Our trouser-factory customers keep telling us the same thing: setting tape on small parts ties up a good machinist all day. I'd like us to build an automated sewing workstation for it. It sews a continuous tape from a roll onto the parts, cuts the tape between them and stacks them, and the operator only feeds parts in from the right. I expect about 40 a year. They should cost us no more than 9,000 euros each to build.

It has to sew lockstitch at 5,000 stitches a minute, with the stitch length settable from 1.5 to 4 mm. Parts are up to 300 mm long and 50 g. Tape is 24 to 28 mm wide, on rolls up to 200 mm across and 1 kg. The stack gets emptied at 5 kg. Apart from loading, the machine may take 7 seconds a part, even for the wide ones. Customers stock system 134 needles. They have 230 V single phase and air at 6 bar. Keep it to 800 W.

Lines get rearranged often, so two people must be able to roll it: 170 kg at most, on no more than 1,750 x 1,200 mm of floor. It mustn't fall over when tilted 10 degrees. Operators sit or stand, so the table has to set anywhere from 950 to 1,100 mm. The rooms are dry but full of lint, and hands are close to everything, so ISO 10821 applies. As for making it, we have the usual machine builder's shop for cutting, machining, sheet work, welding and painting. Foundries, forges, moulders, printing services, platers, heat treaters and electronics assemblers are all within reach.

---

I start with time. At 5,000 stitches a minute and a 2.7 mm stitch the work moves at 83.3 × 2.7 = 225 mm/s, so a 300 mm part takes 1.3 s, or 2.4 s at a 1.5 mm stitch. That leaves at least 4.6 s for cutting and stacking, which is enough for air cylinders. Servo axes would be faster, but the price aim rules them out where nobody needs the speed.

**Where the pile goes**

The simplest stacker slides the finished part off the left end of the table. But a limp 300 mm part would hang over that end lengthwise and reach a pile 260 mm below before its tail let go, then fold under itself. So I send it over a long edge instead, where only its width hangs. The top is L-shaped. A pad carries the part 310 mm left onto the wing, then pushes it 250 mm back over the wing's rear edge. The pad is 90 mm deep, and its front edge ends 13 mm beyond the wing. A wide part gets a second stroke, in which a rubber wiper sweeps off the rest.

Two rodless 16 mm cylinders do this, each giving π/4 × 16² × 0.6 = 121 N. The pad is pressed down with a regulated 40 N and drags about 20 N at a friction of 0.5. A slotted bar sets the left stop anywhere from 310 to 450 mm.

The tray rises 190 mm on a 25 mm cylinder, which gives 295 N. Tray, carrier, rods and a 5 kg pile weigh about 116 N. The pile lies some 300 mm behind the lift axis, so two 16 mm rods take the moment: (50 × 300 + 44 × 135) / 2 = 10.5 N m each, or about 28 MPa at their tapped ends. I keep at least 25 mm free for fingers above and below the tray. A stroke of 200 mm would leave that at the rails and the carrier, but only 20 mm at the carrier's lock nut and 21 mm under the rails' bolt heads. So the stroke is 190 mm, with the tray 5 mm higher at its lowest: 20 + 5 = 25 mm and 21 + 5 = 26 mm. A valve with a closed centre holds the load.

**Sewing at 5,000**

A bought head would save two castings, but the cut must lie close behind the needle, and knife rods and a puller need places in the bed. I design the head around them: the knife line is 89 mm from the needle, with the puller roller in between.

Arm and bed are cast iron, because mass keeps a shaking head quiet. At 40 a year, sand casting needs only patterns and core boxes. It asks for walls of 7 to 8 mm and draft, and the arm is parted along its middle, with cores for its rooms. Ends and faces are machined afterwards.

The needle's stroke is 30.7 mm. About 76 g go up and down with it, so the crank pin sees 0.076 × 0.01535 × 524² × 1.31 = 420 N. With 150 N from the take-up, the 8 mm pin is bent to (420 × 13.5 + 150 × 4.3) / 50.3 = 126 MPa where it enters the crank. I make it plain and case-hardened, without a notch there. The needle link and the take-up lever are 7075 aluminium, to keep that force down.

The 800 W limit points to a 600 W servo motor, which gives 600 / 524 = 1.15 N m at full speed. Coupled directly, it would occupy the shaft end where the handwheel belongs, so it sits above the arm and drives 1:1 by a toothed belt. A second belt turns the hook at twice the speed. Hook and oil pump are bought.

For the feed I considered a motor of its own, but a factory sets the stitch once for each operation. Two nested eccentrics do that at no electrical cost. Turned 60° off the throw they give 4 × 1.6 × cos 60° × 25 / 30 = 2.7 mm, and dimples mark 1 to 5 mm.

A stepper drives the 34 mm puller roller through 2:1. That gives 1.5 N m at the roller, or 88 N at its rim. The roller is pressed down with 90 N plus its own weight, so at ordinary friction it slips before the motor loses steps. The presser cylinder lifts with 141 N against a spring of about 44 N. The knife's 32 mm cylinder gives 483 N, and its blade rises 4 mm along the edge, so it cuts progressively.

**Standing on four castors**

The wing, transfer and stacker all hang to the left. I estimate the centre of mass 196 mm right of the frame's left face and 853 mm up, with the table at 1,050 mm and the tray empty. If the left castors stood under their legs and trailed inward, the tipping line would be at 45 mm, and the station would fall at atan(151 / 853) = 10.0°. At 1,100 mm, with 5 kg on the tray and the pad over the wing, it would fall at about 8.3°. The left castors therefore stand 60 mm further out on longer foot plates. With the centre 903 mm up, that gives atan(tan 8.3° + 60 / 903) = 12°. Three low rails are solid 50 x 30 bar. As tube they would save 18 kg and lower that angle to about 9.8°. Legs, arms and the other rails are 2 mm box tube, for the sake of the mass limit.

Inner legs slide in the outer ones for height. Two M8 screws at 10 kN each hold 2 × 10,000 × 0.15 = 3 kN per leg, against a total weight of 1.5 kN. Just before the station tips to the left, each castor there carries half of 1,540 N, with its wheel up to 60 + 30 = 90 mm outside the leg. That bends the slotted inner leg to 770 × 90 / 1,960 = 35 MPa, where S235 yields at 235. The castors are rated for 60 kg, or 589 N, so their maker must confirm the 770 N.

**Making it for the money**

Tooling has to stay near zero. The frame is sawn and welded. Most levers and cranks are laser-cut from plate, then reamed and tapped. Blocks are sawn from flat bar, so their outer sizes are stock sizes where possible. Sheet parts are cut and folded. The belt cover and panel case would need moulds, so they are printed in nylon powder. Top and tray are routed from 10 mm laminate. Cylinders, rails, motors and valves are catalogue items.

**Wires, hoses, building and service**

Mains passes through the main switch to a cabinet at the back right. The stop button works through a two-channel relay, which cuts both motors and vents the air; the machine stays off until it is reset. Hoses to the pad hang in a wrapped loop long enough for its strokes; those for the tray end at its cylinder, which stands still.

The frame comes first, then legs, cabinet, supplies, stacker and top. The head is completed on a bench and lowered through the top onto rubber cushions. Oil pan, transfer, guides, reel and panel follow. The head can't tilt beside the transfer, so the pan comes off downward for work on hook and feed.

**Against the brief**

- 5,000 stitches a minute: to be tested. I estimate up to 360 N of shaking left after balancing.
- Stitch of 1.5 to 4 mm: met, 1 to 5 mm.
- Parts of 300 mm and 50 g: length met, as the tray is 438 mm wide; mass met, 0.5 N against the pad's grip of 20 N. Parts drop and aren't laid flat, so the pile's neatness is to be tested.
- Tape and rolls: met. The reel's disc and felt brake move for 24 to 28 mm, and its flange is 290 mm across for rolls of 200. A 1 kg roll adds 10 × 39 / 46.6 = 8 MPa in the spindle's neck, where even mild steel would yield only at 235, and the spindle is 42CrMo4.
- 5 kg pile: weight met, 116 N and some 60 N of friction in the bushes (20,940 / 107 × 2 × 0.15) against 295 N. Height to be tested: 100 parts fit below the table only at 260 / 100 = 2.6 mm each or less.
- 7 seconds: about 6.5 s for a wide part at a 1.5 mm stitch, adding up strokes, speeds and valve delays; to be tested.
- System 134 needles: met, a 2.1 mm bore for their 2 mm shank.
- 230 V and 6 bar: met, as drive and switch are rated for 230 V and the cylinder forces are at 6 bar. 800 W: to be tested at the plug; full load on motor and supply, 600 + 150 W, leaves 50 W for losses, so the drive may need a power limit.
- 170 kg: 152 kg estimated; to be weighed.
- Floor: met, 1,581 x 1,045 mm of 1,750 x 1,200, with the stop bar run out and a castor pedal swung back.
- Table height: met, 850 to 1,250 mm for 950 to 1,100.
- 10° tilt: met, about 12° at 1,100 mm, with 5 kg on the tray, the pad over the wing and the left castors trailing inward. With the castors locked outward, as they should be parked, it is about 16°. Both rest on the estimated centre of mass.
- ISO 10821: take-up, needle, knife and belts are guarded, and the knife guard stops 5 mm above the bed; to be assessed. The transfer pad isn't guarded: it returns at 600 mm/s to 6 mm from the knife guard. The tray passes the air plate 5 mm away. Both traps need a guard or more room before release.
- Lint: open. The cabinet's vents have no filter in the model yet; they need one, with the heat worked out.
- 9,000 euros: not costed; all parts must be priced before release. Sand casting, laser-cut levers, printed covers, air cylinders and the mechanical feed serve it.

I accept some weak spots. The hook belt runs on fixed centres, and changing it means drawing the main shaft forward. The tension discs don't open when the foot lifts. There is no reverse stitch. With one rail, the front of the wing would be bare laminate, so a second rail from the front left leg carries it, 30 mm clear of the raised tray. The air plate on that leg ends below the rail. The laminate still juts out 235 mm in front of the leg, and nobody should lean on it there. Someone will, so it needs a leaning test for breaking and tipping, which holds up the release.

design.py (build123d, millimetres) builds the pieces and their assembly, and ends with product, the parts list, where each made piece names the folder of its shop programs. Its other words: bodies: what moves as one, the first standing still; joins: how the copies of a body hold; joints: a tree, each at 0 in the pose drawn; holds_by: the pair that keeps a setting, or hand, or load; flexible: thin and springy; stops: copies that meet at the end of a range; loops: pins that close a linkage; couples: gears, screws, belts and cables; springs: their two ends; cables: drawn only; order: each copy with the way it comes from, and how far; show: about six seconds of the product at work; slack: loose by nature, but captive; carries: the load of its use; yearly: how many are made in a year; spec: the ratings, loads, sizes and flows of such a product; drives: what moves each axis; tools: tool points with their payload. Part 1 of 6:

FILE: design.py
"""Sewing workstation that sets tape on small trouser parts, cuts it and stacks the parts."""

import math
from collections import defaultdict
from contextlib import contextmanager
from functools import cache

from build123d import *


RIGHT, LEFT, BACK, FRONT, UP, DOWN = (1, 0, 0), (-1, 0, 0), (0, 1, 0), (0, -1, 0), (0, 0, 1), (0, 0, -1)
PITCH = {3: 0.5, 4: 0.7, 5: 0.8, 6: 1, 8: 1.25, 10: 1.5, 12: 1.75}
CLEAR = {3: 3.4, 4: 4.5, 5: 5.5, 6: 6.6, 8: 9, 10: 11}
SINK = 2.24  # ISO 10642 head, in diameters
LEAD_IN = 0.4
EDGE_BREAK = 0.25  # brushed on the cut edges of pieces that are too large to tumble
PLAY = 0.04  # running fits
TIGHT = 0.01  # bearing seats, M7
END_PLAY = 0.2
GAUGE_18, GAUGE_16, GAUGE_14, GAUGE_13, GAUGE_11 = 1.21, 1.52, 1.9, 2.28, 3.04
PLATE_5, PLATE_6, PLATE_8, PLATE_10, PLATE_13, PLATE_16 = 4.76, 6.35, 7.94, 9.53, 12.7, 15.88

# ---- Top and frame
TABLE, TOP_T = 1050, 10
UNDER = TABLE - TOP_T
TOP_LEFT, TOP_RIGHT, TOP_FRONT, TOP_BACK = -510, 910, -235, 755
WING_BACK, WING_ROOT = 320, -10
PLUG_AT, PLUG_D = (200, -120), 52
CABLE_HOLES, CABLE_HOLE_D, HOSE_SLOT = [(430, 495), (150, 600)], 44, (389, 466, 362, 384)
TUBE, TUBE_WALL, TUBE_R, WIDE, LOW = 30, 2, 3, 60, 50
FRONT_W, BACK_W, DEPTH = 560, 810, 745
SLEEVE, SLEEVE_WALL, SLEEVE_HOLE = {6: 12, 8: 16}, {6: 2.5, 8: 3.5}, {6: 12.2, 8: 16.27}  # drills 12.2 and 41/64; welded into the tubes where bolts pass
LEG_FOOT, LEG_SCREWS = 315, (377, 465)
LEGS = [((TUBE / 2, WIDE / 2), FRONT), ((FRONT_W - WIDE / 2, TUBE / 2), RIGHT),
        ((TUBE / 2, DEPTH - WIDE / 2), FRONT), ((BACK_W - WIDE / 2, DEPTH - TUBE / 2), LEFT)]
INNER_W, INNER_T, INNER_L, LEG_TRAVEL = 50, 25, 590, 200
CASTOR_H, CASTOR_D, CASTOR_TRAIL, CASTOR_TURN = 100, 75, 30, (200, 205, 210, 235)  # the left pair is locked trailing outward, under the stacker's weight
INNER_FOOT = CASTOR_H + PLATE_13
CASTOR_OUT = 60  # the left castors stand this far outside their legs, which keeps the station from tipping when they trail inward
CASTORS = [(x - CASTOR_OUT if x < WIDE else x, y) for (x, y), _ in LEGS]
LOW_Z, HIGH_Z = 425, 915  # middles of the lower and upper rails
MIDDLE_X = 445
BEARER_X, BEARER_TOP = (105, 367), 986
STRAP_W, STRAP_T, STRAP_EARTH, STRAP_HOLE = 30, 8, 330, 14
WING_RAIL_Y, WING_RAIL_L = 215, 450
OUTRIGGER_Y, OUTRIGGER_L = 495, 575
HOOK_X = (170, 315)
SHELF_AT, SHELF_W, SHELF_D, SHELF_T, SHELF_LIP = (250, 120, 757), 280, 340, GAUGE_11, 34
DRAWER_X, DRAWER_W, DRAWER_D, DRAWER_H, DRAWER_LIP, DRAWER_PLAY = 377, 188, 328, 46, 20, 0.5
RUNNER_W, RUNNER_H, RUNNER_L = 20, 12, 326
DRAWER_STOPS, MAGNET_D, MAGNET_T, MAGNET_Z = [(DRAWER_X + x, SHELF_AT[1] + 90) for x in (-60, 60)], 16, 4.5, SHELF_AT[2] - 23
DRAWER_BACK = SHELF_AT[1] + SHELF_D - SHELF_T - MAGNET_T
DRAWER_OUT = DRAWER_BACK - GAUGE_18 - DRAWER_STOPS[0][1] - 2  # until its rear wall meets the two M4 screws

# ---- Sewing head, from the needle hole in the bed's face
HEAD_AT = (240, 130, TABLE)
BED_X, BED_Y, BED_R = (-104, 74), (-117, 400), 10  # flat bed 517 x 178
BED_PLATE, BED_SKIRT, BED_DEEP, CAST_WALL, DRAFT = 8, 16, 50, 7, 2
BED_FEET = [(x, y) for x in (-84, 61) for y in (-85, 376)]
FRONT_RIB, REAR_RIB, HOOK_RIB, KNIFE_BOSS = (52, 68), (371, 389), (255, 273), (26, 124)
CUSHION_T, CUSHION_SQUEEZE, CUSHION_D, MOUNT_SLEEVE_D, SHIM_T = 6, 1, 24, 12, 1
MOUNT_SLEEVE_L = STRAP_T + 2 * (CUSHION_T - CUSHION_SQUEEZE)
ARM_BOLTS = [(x, y) for x in (-32, 32) for y in (288, 346)]
ARM_DOWEL = (33, 310)  # the arm swings on it until the needle stands in the middle of its hole, and is then screwed tight
FACE_Y, NOSE_END, NECK_END, REAR_Y = -22, 56, 126, 385
NOSE = (-60, 36, 221, 148, 64, -38, 18, 14)  # left, right, top, knee, bottom, chin left, chin right, corner
ARM = (-37, 36, 223, 168, 126, -22, 22, 24)
PILLAR_TOP = 226
PILLAR = [(0, 250, 48), (45, 261, 45), (90, 259, 43), (135, 241, 43), (180, 229, 43), (PILLAR_TOP, 233, 43)]  # z, front, half width
BULKHEAD, NOSE_FLOOR, PILLAR_FOOT, REAR_WALL = (40, 50), 82, 24, 12
PILLAR_WINDOW, TOP_WINDOW = (-22, 22, 276, 368), (-30, 30, 266, 366)
TOP_COVER_SCREWS = [(0, 254), (0, 378)]
FACE_T, FACE_R = 13, 6
FACE_SCREWS, FACE_PLUGS, PLUG_HOLE = [(-15, 208), (-18, 75)], [(-30, 118), (5, 93)], 12
OIL_SCREWS = [(-12, z) for z in (156, 180, 200)]  # y and z; they close the oil holes in the nose's side
MAIN_Z, MAIN_D, MAIN_END = 180, 15, 450
THROW, LINK_L, BAR_D = 15.35, 50, 8  # needle stroke 30.7
CRANK_PIN = (0, MAIN_Z + THROW)
CRANK_Y, LINK_Y, TAKE_UP_Y, MAIN_BEARING_Y = 25.8, 8.3, 22.1, 42  # front faces
MAIN_FLAT, COUNTERWEIGHT_R, CRANK_LOBE_R = 0.45, 27.5, 10
CRANK_PIN_D, CRANK_PIN_L, CRANK_PIN_SHANK, CRANK_PIN_FLAT, CRANK_PIN_HEAD = 8, CRANK_Y - LINK_Y + END_PLAY, 12, 0.4, (11, 1.5)
CRANK_SCREW_Y = CRANK_Y + PLATE_13 / 2
TAKE_UP_T, TAKE_UP_HUB, EYE_R, NEEDLE_BEARING_SEAT, EYELET_D = 3.4, 9, 8.5, 11.97, 4  # the hub keeps the needle link in front of the take-up link
TAKE_UP_KNEE, TAKE_UP_PIVOT, TAKE_UP_EYE = (-7, 164), (-44, 151), (71, 174)  # the eye is highest 70 degrees after the needle, and leaves the thread slack until the hook casts it off
LINK_SEAT_D, LINK_SEAT_H = 11, 1.5  # a milled pad on the take-up link's boss
TAKE_UP_SLOT, LIFTER_SLOT = (15.5, 27.5, 141, 206), (-3, 30, 89, 119)  # y and z
THREAD_GUIDE_AT, THREAD_EYES, THREAD_EYE_Z, BAR_EYE = (37, 154), [(66, 30), (66, 21)], 98, 14
BOW_X, BOW_Y, BOW_Z, BOW_FOOT, BOW_SCREWS, BOW_EYE = 95, (16, 32), (114, 211), (31, 43, 180), [(37, 186), (37, 198)], (47, 38)  # the take-up's guard
NEEDLE_TIP, NEEDLE_L, NEEDLE_HOLE, NEEDLE_GRIP = 16, 38.5, 2.1, 10  # needle system 134, shank 2
NEEDLE_BAR_L, NEEDLE_BAR_BORE, HOLDER_D, HOLDER_L, HOLDER_SPIGOT = 187, 5, 7.8, 18, (5.5, 10)
PRESSER_X, PRESSER_LIFT, PRESSER_BAR_L, FOOT_SOCKET = -18, 14, 216, 11
CLAMP_Z, LIFTER_AT, LIFTER_BLOCK, LIFTER_BORE, LIFTER_STROKE = 92, (-79, 30), (38, 52, 14), 20, 15
LIFTER_Z = CLAMP_Z + PLATE_10 + PRESSER_LIFT + 6  # the cylinder's front face
LIFTER_TOP = LIFTER_Z + 37 + LIFTER_STROKE
LIFTER_SCREW_Y, LIFTER_GUARD_X = (-19.5, 19.5), -58.7
REGULATOR_Z, REGULATOR_D, REGULATOR_BORE, REGULATOR_THREAD = 204, 14, BAR_D + 0.1, 36
REGULATOR_SEAT, REGULATOR_SEAT_W, BAR_BOSS = 218.5, 26, 206
TENSION_AT, TENSION_BORE, TENSION_COLLAR, PRE_TENSION_AT = (45, 168), 5.2, 7, (64, 372)
CHECK_WIRE, CHECK_R, CHECK_PITCH, CHECK_TURNS, CHECK_Z, CHECK_LEGS, CHECK_HOOK, CHECK_BEND_R = 0.5, 4.25, 0.58, 10, 0.6, (18, 12), (11.5, 3), 1
CHECK_PIN_D, CHECK_PIN_R, CHECK_PIN_TURN = 3, 11, -50
CHECK_PIN_AT = (TENSION_AT[0] - CHECK_PIN_R * math.sin(math.radians(CHECK_PIN_TURN)), TENSION_AT[1] + CHECK_PIN_R * math.cos(math.radians(CHECK_PIN_TURN)))
HOOK_Z, HOOK_SHAFT_Y, HOOK_PULLEY_Y = -22.1, (11, 296), 274  # the centres are those of the 525 belt
HOOK_SHAFT_BORE, HOOK_OIL_Y, HOOK_BUSH_L, HOOK_BUSH_GAP = 3, 59, 8, 2
REAR_OIL_Y = HOOK_PULLEY_Y - 8  # in the middle of the hook shaft's rear bush
ROCK_X, ROCK_Z, ROCK_R, ROCK_D, ROCK_Y = 45, -36, 25, 10, (36, 400)
ECCENTRICITY, INNER_ECCENTRIC_D, ECCENTRIC_D, ECCENTRIC_HUB = 1.6, 21, 27, 10
STITCH_R, STITCH_SETTING, STITCH_MARKS = 30, 60, (1, 2, 3, 4, 5)  # each eccentric stands this far off the throw: 20 gives stitches of 5, 60 of 2.7, 85 of 0.5
ROD_L = math.hypot(MAIN_Z - ROCK_Z, ROCK_X - STITCH_R)
FEED_ROD_Y, LIFT_ROD_Y = 350, 322
BIG_END_D, OIL_HOLE_D, OIL_CUP_D = 38, 2.5, 5
OIL_PIPE_D, OIL_PIPE_WALL, OIL_PIPE_Y, OIL_PIPE_Z, OIL_JET_D = 3, 0.45, (316, 384), 213, 0.8  # over the eccentrics
FEED_BAR_Y, FEED_BAR_L, FEED_BAR_TOP, FORK_Y, FORK_PLAY = (23, 36), 2 * ROCK_X - ROCK_R, -5.7, (19, 51), 0.2
DOG_X, DOG_ROWS, DOG_ROW_W, DOG_T, DOG_RISE, DOG_PITCH = (-12, 10), (-4, 4), 3, 2.9, 0.8, 2
DOG_SCREWS, DOG_RELIEF = [(x, sum(FEED_BAR_Y) / 2) for x in (-6, 4)], (11.5, 0.9)  # relieved over the hook: up to this y, so deep
PLATE_SEAT, PLATE_JOINT, PLATE_TONGUE = (-70, 42, -106, 60), -32, (-30, 28, -14)  # the slide plate's tongue uncovers the bobbin case
FEED_WINDOW = (-58, 34, -100, 52)
NEEDLE_PLATE_SCREWS = [(-64, 32), (38, -20), (38, 44)]
FINGER_SCREWS = [(49, -22), (49, -6)]
FINGER_PAD, FINGER_SEAT = (28, 57, -30, 2), 8.5  # a milled pad under the bed sets the finger's depth in the bobbin case's notch
PUMP_SCREWS = [(x, sum(HOOK_RIB) / 2) for x in (-15, 15)]
OIL_WAY, BED_EARTH = (18, -18), (62, sum(HOOK_RIB) / 2)
BELT_GUARD_HALF, BELT_GUARD_SCREWS = 59, [(x, sum(REAR_RIB) / 2) for x in (-15, 15)]
MOTOR_SPAN, MOTOR_LEAN, MOTOR_PLATE_T, MOTOR_PLATE_R = 105, 125, PLATE_13, 45
MOTOR_SLOT, MOTOR_PILOT, MOTOR_FLANGE_T = (-6, 2), 50, 7  # the motor slides down to take the belt, and up to tension it
MOTOR_AT = (MOTOR_SPAN * math.cos(math.radians(MOTOR_LEAN)), MAIN_Z + MOTOR_SPAN * math.sin(math.radians(MOTOR_LEAN)))
MOTOR_SCREWS = [(MOTOR_AT[0] + 35 * math.cos(math.radians(a)), MOTOR_AT[1] + 35 * math.sin(math.radians(a))) for a in (45, 135, 225, 315)]  # 60 mm servo flange, PCD 70
PLATE_SCREWS, PLATE_DOWELS = [(-28, 164), (28, 164), (16, 207)], [(0, 150), (0, 206)]
DOWEL_SLOT_W, DOWEL_SLOT = 5 + PLAY, (-0.5, 0.5)  # the lower dowel locates the motor plate; the upper one stands in a slot, and only keeps it from turning
CIRCLIP_T, CIRCLIP_GROOVE_D, CIRCLIP_GROOVE_W, CIRCLIP_BACK, CIRCLIP_LUG, CIRCLIP_GAP, CIRCLIP_HOLE = 1, 14.3, 1.1, 2.2, (3.4, 3.6), 3.3, 1.7  # DIN 471 15 x 1
REAR_BEARING_Y = REAR_Y + MOTOR_PLATE_T - 9
CIRCLIP_Y = REAR_BEARING_Y - SHIM_T - CIRCLIP_T  # circlip and pulley hold the rear bearing between two shim rings, and it holds the main shaft both ways
BEARING_SCREWS, PULLEY_HUB = [(x, MAIN_Z) for x in (-20.5, 20.5)], 7
BELT_COVER_H, BELT_COVER_WALL = 28, 2.5
BELT_COVER_SCREWS = [(MOTOR_AT[0] / 2 + s * 31, (MAIN_Z + MOTOR_AT[1]) / 2 + s * 22) for s in (-1, 1)]
PAN_X, PAN_Y, PAN_FLOOR, PAN_TOP, PAN_T = (124, 348), (72, 540), 880, 975, GAUGE_16
PAN_BOLT_Y, DRIVE_BOLT_Y, PAN_EAR = (100, 470), (175, 400), (32, 30)

# ---- Puller and knife, from the needle hole
PULLER_X, PULLER_D, PULLER_W, PULLER_LIFT, IDLER_D, IDLER_BORE = -48, 34, 24, 10, 16, 6
PULLER_Y, PULLER_BLOCK, PULLER_CYLINDER_Y, BRACKET_SCREW_Y = 80, (32, 30), 143, 103
PULLER_TOP = PLATE_6 + 35 + 4.5 + 2 * LIFTER_STROKE - PULLER_LIFT  # on the piston rod, which has 5 to spare below
STEPPER_AT, STEPPER_HOLES = (20, 33), 47.14  # NEMA 23
PULLER_TEETH, STEPPER_TEETH = 28, 14  # HTD 3M; the stepper's peak pulls the belt with 175 N
PULLER_PLATE_SCREWS, PULLER_SLOT = [(-9, 38), (9, 38)], (-1.5, 4)  # the plate slides to tension the belt
BRACKET, BRACKET_BACK, PULLER_RAIL_L, PULLER_RAIL_Z, PULLER_CARRIAGE_Z = (75, 50, 8), 170, 80, 49, 44  # angle EN 10056
PULLER_POST, PULLER_POST_SCREWS, PULLER_FEET = (25, 30, 85), (7, 23), [(-21, 175), (21, 175), (0, 230)]
IDLER_BLOCK_Y, IDLER_SCREWS = (-24.5, -12.5), (-6.5, 6.5)
KNIFE_AT, KNIFE_RODS, KNIFE_STROKE, KNIFE_BAR = (-79, 75), (-35, 35), 20, 20
KNIFE_Z, YOKE_Z, KNIFE_ROD_TAP = 28, -BED_DEEP - 71, 14
BLADE_FLOAT, BLADE_PIN_Z, BLADE_PIN_L = 0.2, 15, 8  # the upper blade floats on two pins, and springs press it on the lower one
CUT_X = KNIFE_AT[0] - KNIFE_BAR / 2 - BLADE_FLOAT
BLADE_W, BLADE_H, BLADE_SHEAR, BLADE_BEVEL, BLADE_SCREWS = 50, 33, 4, 35, (-14, 14)
HORN_W, HORN_H, HORN_NOTCH = 6, KNIFE_Z + KNIFE_BAR + 3, 3  # the horn never leaves the lower blade
ANVIL_W, ANVIL_T = 12.7, 4.8
ANVIL_POCKET, KNIFE_SLOT, KNIFE_SLOT_DEEP = (CUT_X - 4, CUT_X + ANVIL_W + 0.2, -29, 29), (CUT_X - 6, CUT_X, -29, 29), 26
GUARD_X, GUARD_Y, GUARD_H, GUARD_GAP = (-103, -66.5, -29.2), (-48, 44, 146), 58, 5  # ISO 13857: a slot up to 6 wants 10 to the hazard
GUARD_POST_AT, GUARD_POST, GUARD_EYE = (-84.5, 135), (30, 20), (-70, -26)
GUARD_SCREWS = [(GUARD_POST_AT[0] + x, GUARD_POST_AT[1]) for x in (-8, 8)]
PULLER_COVER, PULLER_COVER_GAP, PULLER_COVER_SCREWS = (35, 45, 74), 3, [(-92, 68), (-77, 68)]  # end, front, back

# ---- Reel and thread stand
REEL_AT, REEL_D, ROLL_D, TAPE_W, DISC_T = (25, 376), 290, 140, 26, 3
HUB_D, HUB_BORE, HUB_SCREW_R, KNOB_RECESS = 30, 16, 20, (19, 9.5)
POST_Y, POST_SEAT, POST_SEAT_W, POST_SCREWS, POST_EAR = 45, 218, 16, (-30, -14), 12
SPINDLE_D, SPINDLE_SHOULDER, SPINDLE_FLAT, HUB_FRONT = 12, 26, (5, -31, -18.5), -18  # the flat: its height over the axis, and its ends
BRAKE_D, FELT_T = 40, 6  # the felt lies round the hub, on the disc, for rolls of 24 to 28
BRAKE_Z = -TAPE_W / 2 - DISC_T - FELT_T - GAUGE_11
MAST_AT, MAST_D, MAST_BORE, MAST_TOP, MAST_FLOOR = (106, 530), 14, 14.5, 1755, 6
THREAD_ARM_Z, THREAD_ARM_L, SPOOL_ARM_Z, SPOOL_R = 1730, 135, 1298, 160
STAY_D, STAY_R, STAY_END, STAY_BEND_R = 6, (17, 196), 20, 10  # from the mast's foot to the spool arm's tip

# ---- Guides, valves and stop button on the top
GUIDE_X, GUIDE_Y, GUIDE_PIN, GUIDE_PIN_SLOT = (270, 462), (146, 215), (283, 17), 3  # the pin is set for work of 2 to 8
GUIDE_KNOB, SENSOR_POST, SENSOR_POST_H, SENSOR_POST_TAP, SENSOR_REACH, GUIDE_STUD = (335, 200), (426, 200), 58, 9, 115, 20
VALVES_AT, VALVE_SCREWS, VALVE_PITCH, VALVE_PORTS = (420, 425), (-45, 45), 15, (36, 52)
STOP_AT, STOP_RECESS = (560, 255), (44, 5)  # the recess underneath leaves the 5 that the button's nut clamps

# ---- Panel
PANEL_AT, PANEL_W, PANEL_H, PANEL_D, BEZEL, CASE_WALL, CASE_FLOOR = (465, 320, 1202), 250, 156, 55, 8, 3, 8
PANEL_POST, PANEL_POST_BORE = (14, 27), 7  # right of the panel's middle, behind its face
PANEL_STUDS = [(x, y) for x in (-106, 106) for y in (-61, 61)]
KEY_BOARD, BOARD_T, BOARD_GAP = (224, 132), 1.6, 12
PANEL_CABLE = (-45, -42)
RESET_AT, RESET_D = (-20, -41), 12  # y and z, in the case's right side
SCREEN_AT, SCREEN = (-26, 6), (130, 66)
SCREEN_SCREWS = [(SCREEN_AT[0] + x, SCREEN_AT[1] + y) for x in (-66, 66) for y in (-37, 37)]
PAD_KEYS = [(57 + 17 * column, 34 - 15 * row) for row in range(5) for column in range(3)]
ROW_KEYS = [(-89 + 13 * k, -52) for k in range(10)]
KEY_GROUPS = [("Red key", PAD_KEYS[:3]), ("Grey key", PAD_KEYS[3:12]), ("Yellow key", PAD_KEYS[12:]), ("Function key", ROW_KEYS)]
PAD_KEY, ROW_KEY = (14, 11), (9, 9)

# ---- Transfer unit
COVER_X, COVER_Y, COVER_TOP, COVER_LIP, COVER_GROMMET = (-600, 40), (141, 515), 1220, 42, (-90, -24)
DECK_Z = COVER_TOP - GAUGE_16 - PLATE_13
COLUMN_X, COLUMN_W, COLUMN_BOLTS = (-545, -295), 50, (-14, 14)
OUTRIGGER_BOLTS = [(x + dx, OUTRIGGER_Y) for x in COLUMN_X for dx in COLUMN_BOLTS]
COVER_SCREWS = [(-500, 490), (-318, 200), (-318, 440), (-222, 320)]
RAIL_PITCH, RAIL_H, BLOCK_HOLES = 40, 16, [(x, y) for x in (-12.5, 12.5) for y in (-12.5, 12.5)]  # miniature rail 15
CROSS_X, CROSS_Y, CROSS_RAIL_Y, CROSS_RAIL_L, CROSS_STROKE = -295, 184, 312, 320, 250
CROSS_CYLINDER = (-245, 150)
RODLESS, RODLESS_END, RODLESS_FOOT, TONGUE_R, TONGUE_HOLES = 27, 55, 10, 21.5, (-10, 10)
SADDLE_Z = DECK_Z - RAIL_H - PLATE_16
BEAM_X, BEAM_Y, BEAM_T, BEAM_H, BEAM_BOLTS = (-620, 100), 166, 20, 30, (-325, -272)
BEAM_Z = SADDLE_Z - BEAM_H / 2
SLIDE_X, SLIDE_RAIL_X, SLIDE_RAIL_L, SLIDE_STROKE = 8, -218, 520, 450
SLIDE_CYLINDER_Z = SADDLE_Z - RODLESS / 2
SET_DOWN, STOP_BAR, BUFFER, STOP_SCREWS = 310, (200, BEAM_T, 16), 15, (166, 186)  # the transfer's stop, and its screws from the bar's end
TONGUE_SPACER_D = 8
STOP_BAR_X = SLIDE_X + TONGUE_HOLES[0] - TONGUE_SPACER_D / 2 - SET_DOWN - BUFFER
PAD_AT, PAD, PAD_LINING, PAD_STROKE, PAD_GAP, PAD_SPACER = (25, 128), (210, 90, 25), 3, 25, 8, 10
PAD_SPARE, WIPER = 5, (190, 20, 2)  # the stroke that is left when the pad lies on the top
PAD_UP = PAD_STROKE - PAD_SPARE - PAD_GAP
PAD_CYLINDERS = (-64, 64)
EAR_Z = TABLE + PAD_LINING + PAD[2] + PAD_SPACER + PAD_STROKE - PAD_SPARE + 4.5
PILE_ROD, PILE_ROD_D, PILE_ROD_R, PILE_ROD_END, PILE_SOCKET, PILE_CLAMP_BORE = (-555, 70, 1090), 14, 40, 765, 20, 14.5
SPARE_CLAMP_Y, PILE_SENSOR_Y, PILE_SENSOR_TILT = 160, 385, -40

# ---- Stacker
LIFT_AT, LIFT_STROKE, LIFT_RODS, LIFT_ROD_D, LIFT_ROD_L = (-302, 80), 190, (-68, 68), 16, 385
LIFT_BODY, LIFT_WALL, LIFT_R, LIFT_BODY_Z, LIFT_BOLTS = (180, 80, 140), 6, 8, 648, (-45, 45)  # it leaves 25 for fingers under the lock nut of the lowered tray carrier
GUIDE_D, GUIDE_H, TOP_BAR_Z, GUIDE_BLOCK_Z, GUIDE_BOLTS, TOP_BAR_BOLTS = 40, 25, 693, 586, (-17, 17), (-40, 40)
STACKER_Y = LIFT_AT[1] + GUIDE_D / 2 + LIFT_BODY[1] + TUBE / 2
TRAY_TOP, TRAY_X, TRAY_Y, CARRIER_H = 790, (-225, 213), (-265, 535), 32  # from the lift's axis
TRAY_SLOTS, TRAY_SLOT_W, TRAY_SLOT_Y = (-147, -26, 95), 16, ((-290, 155), (260, 480))
TRAY_SCREWS = [(x, y) for x in (-50, 50) for y in (-28, 28)]
LIFT_PISTON_END, LIFT_PISTON_THREAD = 68, 22  # over the cylinder's shoulder

# ---- Switch, cabinet, air supply
SWITCH_AT, SWITCH_BOX = (623, 90, 872), (106, 140, 66)
SWITCH_SCREWS = [(-30, -52), (40, -52), (-30, 52), (40, 52)]
PEG_AT, MAINS_PLUG_AT = (668, 782), (745, 50, 660)
CABINET_AT, CABINET, CABINET_LIP = (582, DEPTH - TUBE, 865), (320, 330, 93), 44
CABINET_BOLTS = [(x, HIGH_Z - CABINET_AT[2]) for x in (-110, 110)]
LID_SCREWS, LID_SCREW_OUT, GLANDS, GROMMETS, GROMMET_OUT = (-90, 70), 37, (-40, -10), (20, 50, 80, 110, 140), 18
LUG_T, LOCK_WASHER_T, LID_STUD = 0.8, 0.6, (45, 70)
EARTH_STUD, GLAND_HOLE, CLINCH = (30, 20), 16.2, {3: (4.2, 6.3, 1.5), 4: (5.4, 7.9, 2)}  # self-clinching nuts: hole, body, its height
SUPPLY_AT, DRIVER_AT, DIN_Y, CONTROLLER_AT = (-58, -105), (90, -105), -8, (0, 122)
SUPPLY_SCREWS, DRIVER_SCREWS, DIN_SCREWS = [(x, y) for x in (-58.5, 58.5) for y in (-38.5, 38.5)], (-56, 56), (-115, 115)
CONTROLLER, CONTROLLER_HOLES = (170, 72), [(x, y) for x in (-80, 80) for y in (-31, 31)]
CABINET_NUTS = {3: [(CONTROLLER_AT[0] + x, CONTROLLER_AT[1] + y) for x, y in CONTROLLER_HOLES], 4: [(DRIVER_AT[0] + x, DRIVER_AT[1]) for x in DRIVER_SCREWS] + [(x, DIN_Y) for x in DIN_SCREWS]}
DRIVE_PLUG, VALVE_PLUG, PANEL_PLUG, STEPPER_PLUG, SUPPLY_PLUG, STOP_PLUG = (-48, -25), (-59, 3), (18, 25), (18, -27), (58, -27), (-6, -27)  # on the controller board
DRIVE_AT, DRIVE_BOX = (84, 135), (76, 305, 186)
AIR_BOLTS, AIR_UNIT_AT, AIR_SCREWS = (965, 992), (-46, 940), (-12, 12)

COMPACT = {16: (29, 35, 18, 4, 8, 4.5, 4, 10, 6), 20: (36, 37, 22, 5, 10, 6, 6, 12, 6), 32: (47, 44, 32.5, 5, 12, 7, 8, 14, 8)}  # ISO 21287: side, length less stroke, holes, their thread, rod, its shoulder, thread, depth, ports
M5, G_1_8 = (5, 0.8, 4), (9.73, 0.907, 6)  # air ports: thread, pitch, length
PORTS = {16: M5, 20: M5, 32: G_1_8}


# ---- Features
def block(x0, x1, y0, y1, z0, z1, mode=Mode.ADD):
    with Locations(((x0 + x1) / 2, (y0 + y1) / 2, (z0 + z1) / 2)):
        Box(abs(x1 - x0), abs(y1 - y0), abs(z1 - z0), mode=mode)


def boss(d, height, way, *points, mode=Mode.ADD):
    with Locations(*[Plane(origin=point, z_dir=way) for point in points]):
        Cylinder(d / 2, height, align=(Align.CENTER, Align.CENTER, Align.MIN), mode=mode)


def drill(d, depth, way, *points, sink=0):
    boss(d, depth, way, *points, mode=Mode.SUBTRACT)
    if sink:
        with Locations(*[Plane(origin=point, z_dir=way) for point in points]):
            Cone(sink / 2, d / 2, (sink - d) / 2, align=(Align.CENTER, Align.CENTER, Align.MIN), mode=Mode.SUBTRACT)


def ream(d, depth, way, *points):
    drill(d, depth, way, *points, sink=d + 2 * LEAD_IN)


def countersink(thread, depth, way, *points):
    drill(CLEAR[thread], depth, way, *points, sink=round(SINK * thread + 0.05, 1))


def profile(points, plane=Plane.XY):
    """A polygon; a third number rounds that corner."""
    with BuildSketch(plane) as sketch:
        Polygon(*[point[:2] for point in points], align=None)
        for point in points:
            if point[2:]:
                fillet(sketch.vertices().sort_by_distance(point[:2])[0], point[2])
    return sketch.sketch


def slab(points, thickness, plane=Plane.XY, mode=Mode.ADD):
    extrude(profile(points, plane), amount=thickness, dir=plane.z_dir, mode=mode)


def rounded(x0, x1, y0, y1, r):
    return [(x0, y0, r), (x1, y0, r), (x1, y1, r), (x0, y1, r)]


def pocket(limits, r, top, depth):
    slab(rounded(*limits, r), depth, Plane.XY.offset(top - depth), Mode.SUBTRACT)


def turned(points):
    """Revolves (radius, z) about the z axis."""
    revolve(profile(points, Plane.XZ), Axis.Z)


def slot(width, a, b, depth, plane=Plane.XY):
    """Cuts from the plane along its normal; a and b are the centres of the round ends."""
    with BuildSketch(plane) as sketch:
        SlotCenterPoint(((a[0] + b[0]) / 2, (a[1] + b[1]) / 2), b, width)
    extrude(sketch.sketch, amount=depth, dir=plane.z_dir, mode=Mode.SUBTRACT)


def pear(r0, r1, length, angle=0):
    """Two circles and their tangents; the first lies on the origin."""
    s = (r0 - r1) / length
    c = math.sqrt(1 - s * s)
    with BuildSketch() as sketch:
        with BuildLine():
            ThreePointArc((r0 * s, r0 * c), (-r0, 0), (r0 * s, -r0 * c))
            Line((r0 * s, -r0 * c), (length + r1 * s, -r1 * c))
            ThreePointArc((length + r1 * s, -r1 * c), (length + r1, 0), (length + r1 * s, r1 * c))
            Line((length + r1 * s, r1 * c), (r0 * s, r0 * c))
        make_face()
    return sketch.sketch.rotate(Axis.Z, angle)


def lever(r0, r1, length, thickness, angle=0):
    extrude(pear(r0, r1, length, angle), amount=thickness, dir=UP)


def folded(line, t, r):
    """The section of a sheet that is folded square at each inner point of its middle line."""
    ways = [(Vector(b) - Vector(a)).normalized() for a, b in zip(line, line[1:])]
    sides = [], []
    for point, before, after in zip(line, [None, *ways], [*ways, None]):
        across = sum((Vector(-way.Y, way.X) for way in (before, after) if way is not None), Vector()) * (t / 2)
        for side, hand in zip(sides, (1, -1)):
            corner = Vector(point) + across * hand
            radius = [] if before is None or after is None else [r if before.cross(after).Z * hand > 0 else r + t]
            side.append((corner.X, corner.Y, *radius))
    return sides[1] + sides[0][::-1]


def flange(start, length, along, out, t, r, height):
    """Folds a wall up from the edge of a sheet that lies on z = 0."""
    plane = Plane(origin=start, x_dir=out, z_dir=Vector(out).cross(Vector(UP)))
    section = folded([(-1, t / 2), (r + t / 2, t / 2), (r + t / 2, height)], t, r)
    extrude(profile(section, plane), amount=length, dir=along)


def break_edges(part, above=-math.inf, below=math.inf):
    """Chamfers the square edges that the part has so far, between two heights."""
    normals = defaultdict(list)
    for face in part.faces():
        for edge in face.edges():
            normals[edge].append(face.normal_at(edge @ 0.5))
    chamfer([edge for edge, (a, b) in normals.items() if abs(a.dot(b)) < 0.1 and above < (edge @ 0.5).Z < below], EDGE_BREAK)


def box_tube(w, h, length, wall=TUBE_WALL, r=TUBE_R):
    with BuildSketch() as section:
        RectangleRounded(w, h, r)
        RectangleRounded(w - 2 * wall, h - 2 * wall, r - wall, mode=Mode.SUBTRACT)
    extrude(section.sketch, amount=length)


def shaft(d, length):
    turned([(0, 0), (d / 2 - LEAD_IN, 0), (d / 2, LEAD_IN), (d / 2, length - LEAD_IN), (d / 2 - LEAD_IN, length), (0, length)])


def ring(inside, outside, height, z=0):
    turned([(inside / 2, z), (outside / 2, z), (outside / 2, z + height), (inside / 2, z + height)])


def level(points, z):
    return [(x, y, z) for x, y in points]


def facing(points, y):
    return [(x, y, z) for x, z in points]


def moved(points, origin):
    return [(x + origin[0], y + origin[1]) for x, y in points]


def against(way):
    return tuple(-v for v in way)


def square(pitch):
    return [(x * pitch / 2, y * pitch / 2) for x, y in ((-1, -1), (1, 1), (1, -1), (-1, 1))]


def rail_holes(length):
    return [RAIL_PITCH * (k + 0.5) - length / 2 for k in range(length // RAIL_PITCH)]


def bearing_of(a, b):
    return math.degrees(math.atan2(b[1] - a[1], b[0] - a[0]))


def polar(origin, radius, angle):
    return origin[0] + radius * math.cos(math.radians(angle)), origin[1] + radius * math.sin(math.radians(angle))


def side_plane(x):
    """Sketch in y and z, extruded toward +x."""
    return Plane.YZ.offset(x)


def face_plane(y):
    """Sketch in x and z, extruded toward -y."""
    return Plane.XZ.offset(-y)


# ---- Frame
def rail(height, length):
    with BuildPart() as part:
        box_tube(height, TUBE, length)
    return part.part


def sleeve_holes(bolt, depth, way, points):
    drill(SLEEVE_HOLE[bolt], depth, way, *points, sink=SLEEVE[bolt] + 3)  # weld chamfer; the bead is dressed flush


def bolt_sleeve(bolt, length):
    with BuildPart() as part:
        ring(SLEEVE[bolt] - 2 * SLEEVE_WALL[bolt], SLEEVE[bolt], length)
    return part.part


def make_rail_sleeve():
    return bolt_sleeve(6, TUBE)


def make_post_sleeve():
    return bolt_sleeve(8, TUBE)


def leg_tube(part):
    box_tube(WIDE, TUBE, UNDER - PLATE_6 - LEG_FOOT)
    break_edges(part, below=TUBE)  # its mouth, where the inner leg goes in
    drill(CLEAR[8], TUBE_WALL, BACK, *[(0, -TUBE / 2, z - LEG_FOOT) for z in LEG_SCREWS])


def make_leg():
    with BuildPart() as part:
        leg_tube(part)
    return part.part


def make_air_leg():
    with BuildPart() as part:
        leg_tube(part)
        sleeve_holes(6, TUBE, BACK, [(0, -TUBE / 2, z - LEG_FOOT) for z in AIR_BOLTS])
    return part.part


def make_leg_cap():
    with BuildPart() as part:
        slab(rounded(-WIDE / 2, WIDE / 2, -TUBE / 2, TUBE / 2, TUBE_R), PLATE_6)
        drill(6, PLATE_6, DOWN, (0, 0, PLATE_6))
    return part.part


LEG_SLOT = (LEG_SCREWS[0] - LEG_TRAVEL - INNER_FOOT - 4, LEG_SCREWS[1] + LEG_TRAVEL - INNER_FOOT + 4)


def make_inner_leg():
    low, high = LEG_SLOT
    with BuildPart() as part:
        box_tube(INNER_W, INNER_T, INNER_L)
        with BuildSketch(face_plane(-INNER_T / 2)):
            with Locations((0, (low + high) / 2)):
                SlotOverall(high - low, CLEAR[8], rotation=90)
        extrude(amount=-TUBE_WALL, mode=Mode.SUBTRACT)
    return part.part


def make_foot_plate():
    with BuildPart() as part:
        slab(rounded(-29, 29, -18, 18, 5), PLATE_13)
        drill(12, PLATE_13, DOWN, (0, 0, PLATE_13))
    return part.part


def make_long_foot_plate():  # carries a left castor outside its leg
    with BuildPart() as part:
        slab(rounded(-29, 29, -18 - CASTOR_OUT, 18, 5), PLATE_13)
        drill(12, PLATE_13, DOWN, (0, -CASTOR_OUT, PLATE_13))
    return part.part


def make_nut_bar():
    with BuildPart() as part:
        block(-15, 15, 0, 8, -16, LEG_SCREWS[1] - LEG_SCREWS[0] + 16)
        drill(8, 8, BACK, *[(0, 0, z - LEG_SCREWS[0]) for z in LEG_SCREWS])
    return part.part


def solid_rail(length):
    """The three low rails away from the wing are flat bar, which keeps the station from tipping toward the stacker"""
    block(-LOW / 2, LOW / 2, -TUBE / 2, TUBE / 2, 0, length)


def make_lower_front_rail():
    with BuildPart() as part:
        solid_rail(FRONT_W - WIDE - TUBE)
    return part.part


def make_upper_front_rail():
    return rail(WIDE, FRONT_W - WIDE - TUBE)


def make_side_rail():
    return rail(LOW, DEPTH - 2 * WIDE)


def make_lower_back_rail():
    with BuildPart() as part:
        solid_rail(BACK_W - WIDE - TUBE)
        drill(CLEAR[6], TUBE, BACK, *[(0, -TUBE / 2, x - TUBE) for x in HOOK_X])
    return part.part


def make_upper_back_rail():
    with BuildPart() as part:
        box_tube(WIDE, TUBE, BACK_W - WIDE - TUBE)
        sleeve_holes(6, TUBE, BACK, [(0, -TUBE / 2, CABINET_AT[0] + x - TUBE) for x, _ in CABINET_BOLTS])
    return part.part


def make_middle_rail():
    with BuildPart() as part:
        solid_rail(DEPTH - 2 * TUBE)
    return part.part


def make_stub():
    return rail(TUBE, UNDER - HIGH_Z - WIDE / 2)


def make_bearer():
    with BuildPart() as part:
        box_tube(TUBE, TUBE, DEPTH - 2 * TUBE)
        sleeve_holes(6, TUBE, LEFT, [(TUBE / 2, 0, y - TUBE) for y in PAN_BOLT_Y + DRIVE_BOLT_Y])
    return part.part


def make_head_strap():
    with BuildPart() as part:
        block(-8, BEARER_X[1] - BEARER_X[0] + 8, -STRAP_W / 2, STRAP_W / 2, 0, STRAP_T)
        drill(STRAP_HOLE, STRAP_T, DOWN, *[(HEAD_AT[0] + x - BEARER_X[0], 0, STRAP_T) for x, _ in BED_FEET[::2]])
        drill(5, STRAP_T, DOWN, (STRAP_EARTH - BEARER_X[0], 0, STRAP_T))
    return part.part


def make_wing_rail():
    with BuildPart() as part:
        box_tube(TUBE, LOW, WING_RAIL_L)  # laid flat, it leaves 30 for fingers over the raised tray
        break_edges(part, above=WING_RAIL_L / 2)  # its free end
    return part.part


def make_outrigger():
    with BuildPart() as part:
        box_tube(TUBE, LOW, OUTRIGGER_L)
        break_edges(part, above=OUTRIGGER_L / 2)  # its free end
        sleeve_holes(6, TUBE, LEFT, [(TUBE / 2, 0, -x) for x, _ in OUTRIGGER_BOLTS])
    return part.part


def make_stacker_arm():
    return rail(LOW, -LIFT_AT[0] - WIDE / 2)


def make_stacker_post():
    foot = LOW_Z - LOW / 2
    with BuildPart() as part:
        box_tube(WIDE, TUBE, LIFT_BODY_Z + 70 - foot)
        break_edges(part)
        sleeve_holes(8, TUBE, BACK, [(0, -TUBE / 2, LIFT_BODY_Z + z - foot) for z in LIFT_BOLTS])
    return part.part


def make_shelf_arm():
    return rail(TUBE, SHELF_AT[1] + SHELF_D - 15 - TUBE)


def make_shelf(brushed=True):
    t, (x, y, z) = SHELF_T, SHELF_AT
    with BuildPart() as part:
        slab(folded([(0, -t / 2), (SHELF_D - t / 2, -t / 2), (SHELF_D - t / 2, -SHELF_LIP)], t, 3), SHELF_W, side_plane(0))
        if brushed:
            break_edges(part)
        drill(CLINCH[4][0], t, DOWN, *level(moved(DRAWER_STOPS, (-x, -y)), 0))
        drill(CLEAR[3], t, FRONT, (DRAWER_X - x, SHELF_D, MAGNET_Z - z))
    return part.part


def make_runner():
    with BuildPart() as part:
        block(0, RUNNER_W, 0, RUNNER_L, -RUNNER_H, 0)
        block(2, RUNNER_W, 0, RUNNER_L, 2 - RUNNER_H, -2, Mode.SUBTRACT)
    return part.part


def make_drawer():
    t, r, half = GAUGE_18, 1.5, DRAWER_W / 2 - GAUGE_18 / 2
    rim, edge, top = DRAWER_H - t / 2, DRAWER_W / 2 + DRAWER_LIP - t / 2, DRAWER_H - t + RUNNER_H - 4 - DRAWER_PLAY
    with BuildPart() as part:
        hat = [(-edge, top), (-edge, rim), (-half, rim), (-half, t / 2), (half, t / 2), (half, rim), (edge, rim), (edge, top)]  # its upturned edges fill the runners, and it doesn't tip when out
        slab(folded(hat, t, r), DRAWER_D - 2 * (r + t), face_plane(DRAWER_D - r - t))
        for y, out in ((r + t, FRONT), (DRAWER_D - r - t, BACK)):
            flange((r + t + 0.5 - DRAWER_W / 2, y, 0), DRAWER_W - 2 * (r + t) - 1, RIGHT, out, t, r, DRAWER_H)
    return part.part


def make_cable_hook():
    t = GAUGE_14
    with BuildPart() as part:
        slab(folded([(-t / 2, 25), (-t / 2, -34), (-36, -34), (-36, -14)], t, 2), 24, side_plane(-12))
        drill(CLEAR[6], t, BACK, (0, -t, 0))
    return part.part


def make_switch_bracket():
    t, x, z = PLATE_5, SWITCH_AT[0] - FRONT_W, SWITCH_AT[2]
    back, top = SWITCH_AT[1] + t, UNDER - z
    with BuildPart() as part:
        slab(folded([(t / 2, 2), (t / 2, back - t / 2), (30, back - t / 2)], t, 5), 100, Plane.XY.offset(-50))
        brace = [(20, -72, 3), (90, -72, 5), (90, -106, 5), (122, -106, 5), (122, -44, 5), (268, top - 14, 5), (268, top), (228, top), (228, top - 26, 5), (182, 74, 5),
                 (92, top - 18, 5), (92, top), (52, top), (52, top - 10, 5), (166, 54, 5), (122, -12, 3), (122, 72, 3), (20, 72, 3)]
        slab(brace, t, face_plane(back))
        drill(CLEAR[5], t, FRONT, *facing(moved(SWITCH_SCREWS, (x, 0)), back))
        drill(8, t, FRONT, (PEG_AT[0] - FRONT_W, back, PEG_AT[1] - z))
    return part.part


def make_air_plate():
    t = GAUGE_11
    with BuildPart() as part:
        slab(folded([(-84, t / 2), (-t / 2, t / 2), (-t / 2, 50)], t, 3), 144, Plane.XY.offset(860 - AIR_UNIT_AT[1]))  # ends below the front wing rail
        drill(CLEAR[6], t, RIGHT, *[(-t, WIDE / 2, z - AIR_UNIT_AT[1]) for z in AIR_BOLTS])
        drill(CLEAR[4], t, BACK, *[(AIR_UNIT_AT[0] + x, 0, 0) for x in AIR_SCREWS])
    return part.part


BED_OPENING = (HEAD_AT[0] + BED_X[0] - 1, HEAD_AT[0] + BED_X[1] + 1, HEAD_AT[1] + BED_Y[0] - 1, HEAD_AT[1] + BED_Y[1] + 1)


def make_top():
    with BuildPart() as part:
        slab([(TOP_LEFT, TOP_FRONT, 8), (TOP_RIGHT, TOP_FRONT, 25), (TOP_RIGHT, TOP_BACK, 8), (WING_ROOT, TOP_BACK, 8),
              (WING_ROOT, WING_BACK, 30), (TOP_LEFT, WING_BACK, 8)], TOP_T)
        pocket(BED_OPENING, BED_R + 1, TOP_T, TOP_T)
        countersink(6, TOP_T, DOWN, *level([at for at, _ in LEGS], TOP_T))
        drill(PLUG_D - 8, TOP_T, DOWN, (*PLUG_AT, TOP_T))
        drill(PLUG_D, 3, DOWN, (*PLUG_AT, TOP_T))
        drill(CABLE_HOLE_D, TOP_T, DOWN, *level(CABLE_HOLES, TOP_T))
        pocket(HOSE_SLOT, 8, TOP_T, TOP_T)
        drill(22.5, TOP_T, DOWN, (*STOP_AT, TOP_T))  # IEC 60947 push-button hole
        drill(*STOP_RECESS, UP, (*STOP_AT, 0))
        drill(CLEAR[8], TOP_T, DOWN, (*MAST_AT, TOP_T))
        drill(CLEAR[6], TOP_T, DOWN, (PANEL_AT[0] + PANEL_POST[0], PANEL_AT[1] + PANEL_POST[1], TOP_T))
        drill(CLEAR[5], TOP_T, DOWN, *[(VALVES_AT[0] + x, VALVES_AT[1], TOP_T) for x in VALVE_SCREWS])
        drill(CLEAR[5], TOP_T, DOWN, *level([GUIDE_KNOB, SENSOR_POST], TOP_T))
    return part.part


def make_top_plug():
    r = PLUG_D / 2 - 0.1
    with BuildPart() as part:
        turned([(0, 0), (r - 4.5, 0), (r - 4, 0.5), (r - 4, TOP_T - 3), (r, TOP_T - 3), (r, TOP_T - 0.3), (r - 0.3, TOP_T), (0, TOP_T)])
    return part.part


# ---- Head castings
SLOPE = math.tan(math.radians(DRAFT))


def shield(sizes, y, wall=0, floor=None):
    """A section of nose, neck or arm; it is parted at x = 0 and drawn along x."""
    left, right, top, knee, bottom, chin_left, chin_right, r = sizes
    left, right, top, r = left + wall, right - wall, top - wall, r - wall
    bottom, chin_left, chin_right = floor or bottom + wall, chin_left + wall * 0.5, chin_right - wall * 0.7
    return profile([(0, bottom), (chin_right, bottom + chin_right * SLOPE, 10 - wall / 2), (right, knee, 50 - wall), (right, top - right * SLOPE, r), (0, top),
                    (left, top + left * SLOPE, r), (left, knee, 50 - wall), (chin_left, bottom - chin_left * SLOPE, 10 - wall / 2)], face_plane(y))


def neck_sections(wall=0):
    for k in range(7):
        blend = (1 - math.cos(math.pi * k / 6)) / 2
        yield shield([a + (b - a) * blend for a, b in zip(NOSE, ARM)], NOSE_END + (NECK_END - NOSE_END) * k / 6, wall)


def pillar_section(z, front, half, wall=0):
    front, half, rear, r = front + wall, half - wall, REAR_Y - (REAR_WALL if wall else 0), 28 - wall
    return profile([(0, front), (half, front + half * SLOPE, r), (half, rear), (-half, rear), (-half, front + half * SLOPE, r)], Plane.XY.offset(z))


@cache
def arm_skin():
    with BuildPart() as part:
        extrude(shield(NOSE, FACE_Y), amount=NOSE_END - FACE_Y, dir=BACK)
        loft([section.face() for section in neck_sections()])
        extrude(shield(ARM, NECK_END), amount=PILLAR_WINDOW[2] - NECK_END, dir=BACK)
        loft([pillar_section(*row).face() for row in PILLAR])
    return part.part


@cache
def nose_room(stock=0):
    with BuildPart() as part:
        extrude(shield(NOSE, FACE_Y, CAST_WALL, NOSE_FLOOR), amount=BULKHEAD[0] - FACE_Y, dir=BACK)
        x, z = FACE_SCREWS[0]
        slab([(x - 6, z - 6, 5), (x + 6, z - 6, 5), (x + 6, z + 10), (x - 6, z + 10)], 12, face_plane(FACE_Y + 12), Mode.SUBTRACT)
        slab(rounded(PRESSER_X - 11, 10, BAR_BOSS, NOSE[2] + 5, 4), 10 - FACE_Y, face_plane(10), Mode.SUBTRACT)  # boss for regulator and upper bush
        x, z = TAKE_UP_PIVOT
        slab([(NOSE[0], z - 7), (x + 7, z - 7, 6.5), (x + 7, z + 7, 6.5), (NOSE[0], z + 7)], BULKHEAD[0] - TAKE_UP_Y - LINK_SEAT_H, face_plane(BULKHEAD[0]), Mode.SUBTRACT)
        boss(LINK_SEAT_D, LINK_SEAT_H + stock, FRONT, (x, TAKE_UP_Y + LINK_SEAT_H, z), mode=Mode.SUBTRACT)
    return part.part


@cache
def arm_room():
    with BuildPart() as part:
        extrude(shield(NOSE, BULKHEAD[1], CAST_WALL), amount=NOSE_END - BULKHEAD[1], dir=BACK)
        loft([section.face() for section in neck_sections(CAST_WALL)])
        extrude(shield(ARM, NECK_END, CAST_WALL), amount=PILLAR_WINDOW[2] - NECK_END, dir=BACK)
        rows = [(PILLAR_FOOT, 257, 46), *PILLAR[1:-1], (PILLAR_TOP - 8, *PILLAR[-1][1:])]
        loft([pillar_section(*row, CAST_WALL).face() for row in rows])
        slab(rounded(*PILLAR_WINDOW, 8), PILLAR_FOOT + 5)
        slab(rounded(*TOP_WINDOW, 8), 12, Plane.XY.offset(PILLAR_TOP - 12))
        boss(36, MAIN_BEARING_Y + 20 - BULKHEAD[0], BACK, (0, BULKHEAD[0], MAIN_Z), mode=Mode.SUBTRACT)
    return part.part


def nose_slots():
    """For the take-up lever and the presser clamp."""
    with BuildPart() as part:
        slab(rounded(*TAKE_UP_SLOT, 4), 25, side_plane(NOSE[1] - 22))
        slab(rounded(*LIFTER_SLOT, 6), 22, side_plane(NOSE[0] + 5))
    return part.part

def make_arm():
    top, side = NOSE[2], NOSE[0]
    with BuildPart() as part:
        add(arm_skin())
        add(nose_room(), mode=Mode.SUBTRACT)
        add(arm_room(), mode=Mode.SUBTRACT)
        block(side, NOSE[1], POST_Y - POST_SEAT_W / 2, POST_Y + POST_SEAT_W / 2, POST_SEAT, top + 1, Mode.SUBTRACT)  # seat of the reel post
        block(side, NOSE[1], -REGULATOR_SEAT_W / 2, REGULATOR_SEAT_W / 2, REGULATOR_SEAT, top + 1, Mode.SUBTRACT)
        add(nose_slots(), mode=Mode.SUBTRACT)
        drill(21 - 3 * TIGHT, MAIN_BEARING_Y + 16 - BULKHEAD[0], BACK, (0, BULKHEAD[0], MAIN_Z))  # needle bearing HK1516, R7, between a shoulder and the crank
        with Locations(Plane(origin=(0, MAIN_BEARING_Y + 16, MAIN_Z), z_dir=BACK)):
            Cone(20.5 / 2, 0, 0.3 * 20.5, align=(Align.CENTER, Align.CENTER, Align.MIN), mode=Mode.SUBTRACT)  # the drill's point forms the shoulder
        drill(MAIN_D + 2, 30, BACK, (0, BULKHEAD[0], MAIN_Z))
        drill(25, REAR_WALL, FRONT, (0, REAR_Y, MAIN_Z))
        drill(12, top, DOWN, (0, 0, top))  # needle bar bushes, in line
        drill(12, NOSE_FLOOR - NOSE[4] + 2, UP, (PRESSER_X, 0, NOSE[4]))
        drill(REGULATOR_D, top - BAR_BOSS, DOWN, (PRESSER_X, 0, top))
        drill(4, 10, BACK, (TAKE_UP_PIVOT[0], TAKE_UP_Y, TAKE_UP_PIVOT[1]))
        drill(4, 9, BACK, *facing(FACE_SCREWS, FACE_Y))
        drill(5, 10, DOWN, *[(x, POST_Y, POST_SEAT) for x in POST_SCREWS])
        drill(5, CAST_WALL, RIGHT, *[(side, LIFTER_AT[1] + y, LIFTER_TOP + LIFTER_BLOCK[2] / 2) for y in LIFTER_SCREW_Y])
        drill(4, 9, LEFT, (NOSE[1], *TENSION_AT), (NOSE[1], *THREAD_GUIDE_AT))
        drill(4, CAST_WALL + 0.5, LEFT, *[(NOSE[1], *at) for at in BOW_SCREWS + OIL_SCREWS])
        drill(CHECK_PIN_D, CAST_WALL, LEFT, (NOSE[1], *CHECK_PIN_AT))
        drill(PLUG_HOLE, CAST_WALL, RIGHT, (side, CRANK_SCREW_Y, CRANK_PIN[1]))  # for the key to the crank pin's screw
        for at, depth in zip(TOP_COVER_SCREWS, (8, 7)):  # the rear one ends over the oil pipe
            drill(4, depth, DOWN, (*at, PILLAR_TOP))
        drill(8, 15, UP, *level(ARM_BOLTS, 0))
        ream(6, PILLAR_FOOT, UP, (*ARM_DOWEL, 0))
        drill(6, REAR_WALL, FRONT, *facing(PLATE_SCREWS, REAR_Y))
        ream(5, REAR_WALL, FRONT, *facing(PLATE_DOWELS, REAR_Y))
        drill(OIL_PIPE_D + 0.1, REAR_WALL, FRONT, (0, REAR_Y, OIL_PIPE_Z))
    return part.part


def drafted(limits, r, top, bottom, mode=Mode.ADD, lean=1.5):
    """A rib or boss that hangs from z = top and narrows downward."""
    inset = (top - bottom) * math.tan(math.radians(lean))
    x0, x1, y0, y1 = limits
    loft([profile(rounded(*limits, r), Plane.XY.offset(top)).face(),
          profile(rounded(x0 + inset, x1 - inset, y0 + inset, y1 - inset, r - inset), Plane.XY.offset(bottom)).face()], ruled=True, mode=mode)


def bed_casting(stock=0):
    (x0, x1), (y0, y1), w = BED_X, BED_Y, CAST_WALL + 1
    with BuildPart() as part:
        drafted((x0, x1, y0, y1), BED_R, stock, -BED_SKIRT)
        drafted((x0 + w, x1 - w, y0 + w, REAR_RIB[1] - 8), 5, -BED_PLATE, -BED_SKIRT - 1, Mode.SUBTRACT, lean=-1.5)
        ribs = [*[(x0 + 3, x1 - 3, *rib) for rib in (FRONT_RIB, HOOK_RIB, REAR_RIB)], (x0 + 1, FEED_WINDOW[0] + 1, *KNIFE_BOSS)]
        for limits in ribs + [(max(x - 15, x0 + 2), min(x + 15, x1 - 2), y - 12, y + 12) for x, y in BED_FEET]:
            drafted(limits, 5, -4, -BED_DEEP - stock)
        drafted((x0 + 3, CUT_X + ANVIL_W + 2, -24, KNIFE_BOSS[0] + 8), 5, -4, -BED_SKIRT - 6)  # under the lower blade
        drafted(FINGER_PAD, 5, -4, -FINGER_SEAT - stock)
    return part.part


def make_bed():
    x, y = KNIFE_AT
    with BuildPart() as part:
        add(bed_casting())
        pocket(PLATE_SEAT, 6, 0, GAUGE_13)
        for limits in (FEED_WINDOW, PILLAR_WINDOW):
            pocket(limits, 6, 0, BED_PLATE + 1)
        pocket(ANVIL_POCKET, 2.5, 0, ANVIL_T)
        pocket(KNIFE_SLOT, 2.9, 0, KNIFE_SLOT_DEEP)  # lint falls through
        for rib in (FRONT_RIB, REAR_RIB):
            drill(16, rib[1] - rib[0] + 8, FRONT, *[(s * ROCK_X, rib[1], ROCK_Z) for s in (-1, 1)])
        for rib in (FRONT_RIB, HOOK_RIB):
            drill(12, rib[1] - rib[0], BACK, (0, rib[0], HOOK_Z))
        drill(ROCK_D + 3, HOOK_RIB[1] - HOOK_RIB[0], FRONT, *[(s * ROCK_X, HOOK_RIB[1], ROCK_Z) for s in (-1, 1)])
        drill(6, HOOK_RIB[1] - HOOK_RIB[0], FRONT, *facing([OIL_WAY], HOOK_RIB[1]))
        ream(16, BED_DEEP, DOWN, *[(x, y + dy, 0) for dy in KNIFE_RODS])
        drill(5, 14, UP, *level(moved(square(COMPACT[32][2]), KNIFE_AT), -BED_DEEP))
        drill(8, 16, UP, *level(BED_FEET, -BED_DEEP))
        drill(4, 9, UP, *level(PUMP_SCREWS + BELT_GUARD_SCREWS, -BED_DEEP))
        drill(5, 10, UP, (*BED_EARTH, -BED_DEEP))
        drill(5, 6, UP, (0, HOOK_OIL_Y, -BED_DEEP))
        drill(3, BED_DEEP + HOOK_Z, UP, (0, HOOK_OIL_Y, -BED_DEEP))  # oil rises between the hook shaft's two front bushes
        drill(CLEAR[8], BED_PLATE, DOWN, *level(ARM_BOLTS, 0))
        ream(6, BED_PLATE, DOWN, (*ARM_DOWEL, 0))
        drill(3, BED_PLATE, DOWN, *level(NEEDLE_PLATE_SCREWS, -GAUGE_13))
        drill(4, FINGER_SEAT, DOWN, *level(FINGER_SCREWS, 0))
        drill(4, BED_PLATE, DOWN, *level(moved(PULLER_FEET, (PULLER_X, 0)), 0))
        drill(5, BED_PLATE, DOWN, *level(GUARD_SCREWS, 0))
        drill(4, 12.5, DOWN, *[(CUT_X + ANVIL_W / 2, dy, -ANVIL_T) for dy in BLADE_SCREWS])
    return part.part


def make_face_cover():
    left, right, top, knee, bottom, chin_left, chin_right, r = NOSE
    with BuildPart() as part:
        slab([(chin_right, bottom, 10), (right, knee, 50), (right, top - 1, r), (left, top - 1, r), (left, knee, 50), (chin_left, bottom, 10)], FACE_T)
        fillet(part.faces().sort_by(Axis.Z)[-1].edges(), FACE_R)
        countersink(4, FACE_T, DOWN, *level(FACE_SCREWS, FACE_T))
        drill(PLUG_HOLE, FACE_T, DOWN, *level(FACE_PLUGS, FACE_T))  # for oiling the bars and links
    return part.part


def make_top_cover():
    (x, y), front, back = PRE_TENSION_AT, TOP_COVER_SCREWS[0][1] - 8, REAR_Y - 1
    with BuildPart() as part:
        slab([(-36, front, 14), (36, front, 14), (36, 2 * y - back, 5), (x + 12, 2 * y - back, 11), (x + 12, back, 11), (-36, back, 14)], GAUGE_14)
        drill(CLEAR[4], GAUGE_14, DOWN, *level([*TOP_COVER_SCREWS, PRE_TENSION_AT], GAUGE_14))
    return part.part


def make_belt_guard():  # closes the bed under the hook belt and the feed rods
    t, half, front, back = GAUGE_16, BELT_GUARD_HALF, HOOK_RIB[1] + 1, REAR_RIB[0] - 8
    with BuildPart() as part:
        slab(folded([(-half, BED_DEEP - BED_PLATE - 2), (-half, -t / 2), (half, -t / 2), (half, BED_DEEP - BED_PLATE - 2)], t, 2), back - front, face_plane(back))
        slab([(-25, back), (25, back), (25, REAR_RIB[1] - 1, 4), (-25, REAR_RIB[1] - 1, 4)], t, Plane.XY.offset(-t))
        drill(CLEAR[4], t, DOWN, *level(BELT_GUARD_SCREWS, 0))
    return part.part


def make_cushion():
    with BuildPart() as part:
        ring(MOUNT_SLEEVE_D, CUSHION_D, CUSHION_T)
    return part.part


def make_oil_pan(brushed=True):  # it reaches past the bed's rear end, and comes off downward for work on hook and feed
    t, width, height = PAN_T, PAN_X[1] - PAN_X[0], PAN_TOP - PAN_FLOOR
    with BuildPart() as part:
        slab(folded([(t / 2, height), (t / 2, t / 2), (width - t / 2, t / 2), (width - t / 2, height)], t, 1.5), PAN_Y[1] - PAN_Y[0], face_plane(PAN_Y[1] - PAN_Y[0]))
        if brushed:
            break_edges(part)
    return part.part


def make_pan_ear():
    reach, half = PAN_EAR[0], PAN_EAR[1] / 2
    with BuildPart() as part:
        slab([(0, -half), (reach, -half, 6), (reach, half, 6), (0, half)], GAUGE_11)
        drill(CLEAR[6], GAUGE_11, DOWN, (BEARER_X[1] - PAN_X[1], 0, GAUGE_11))
    return part.part
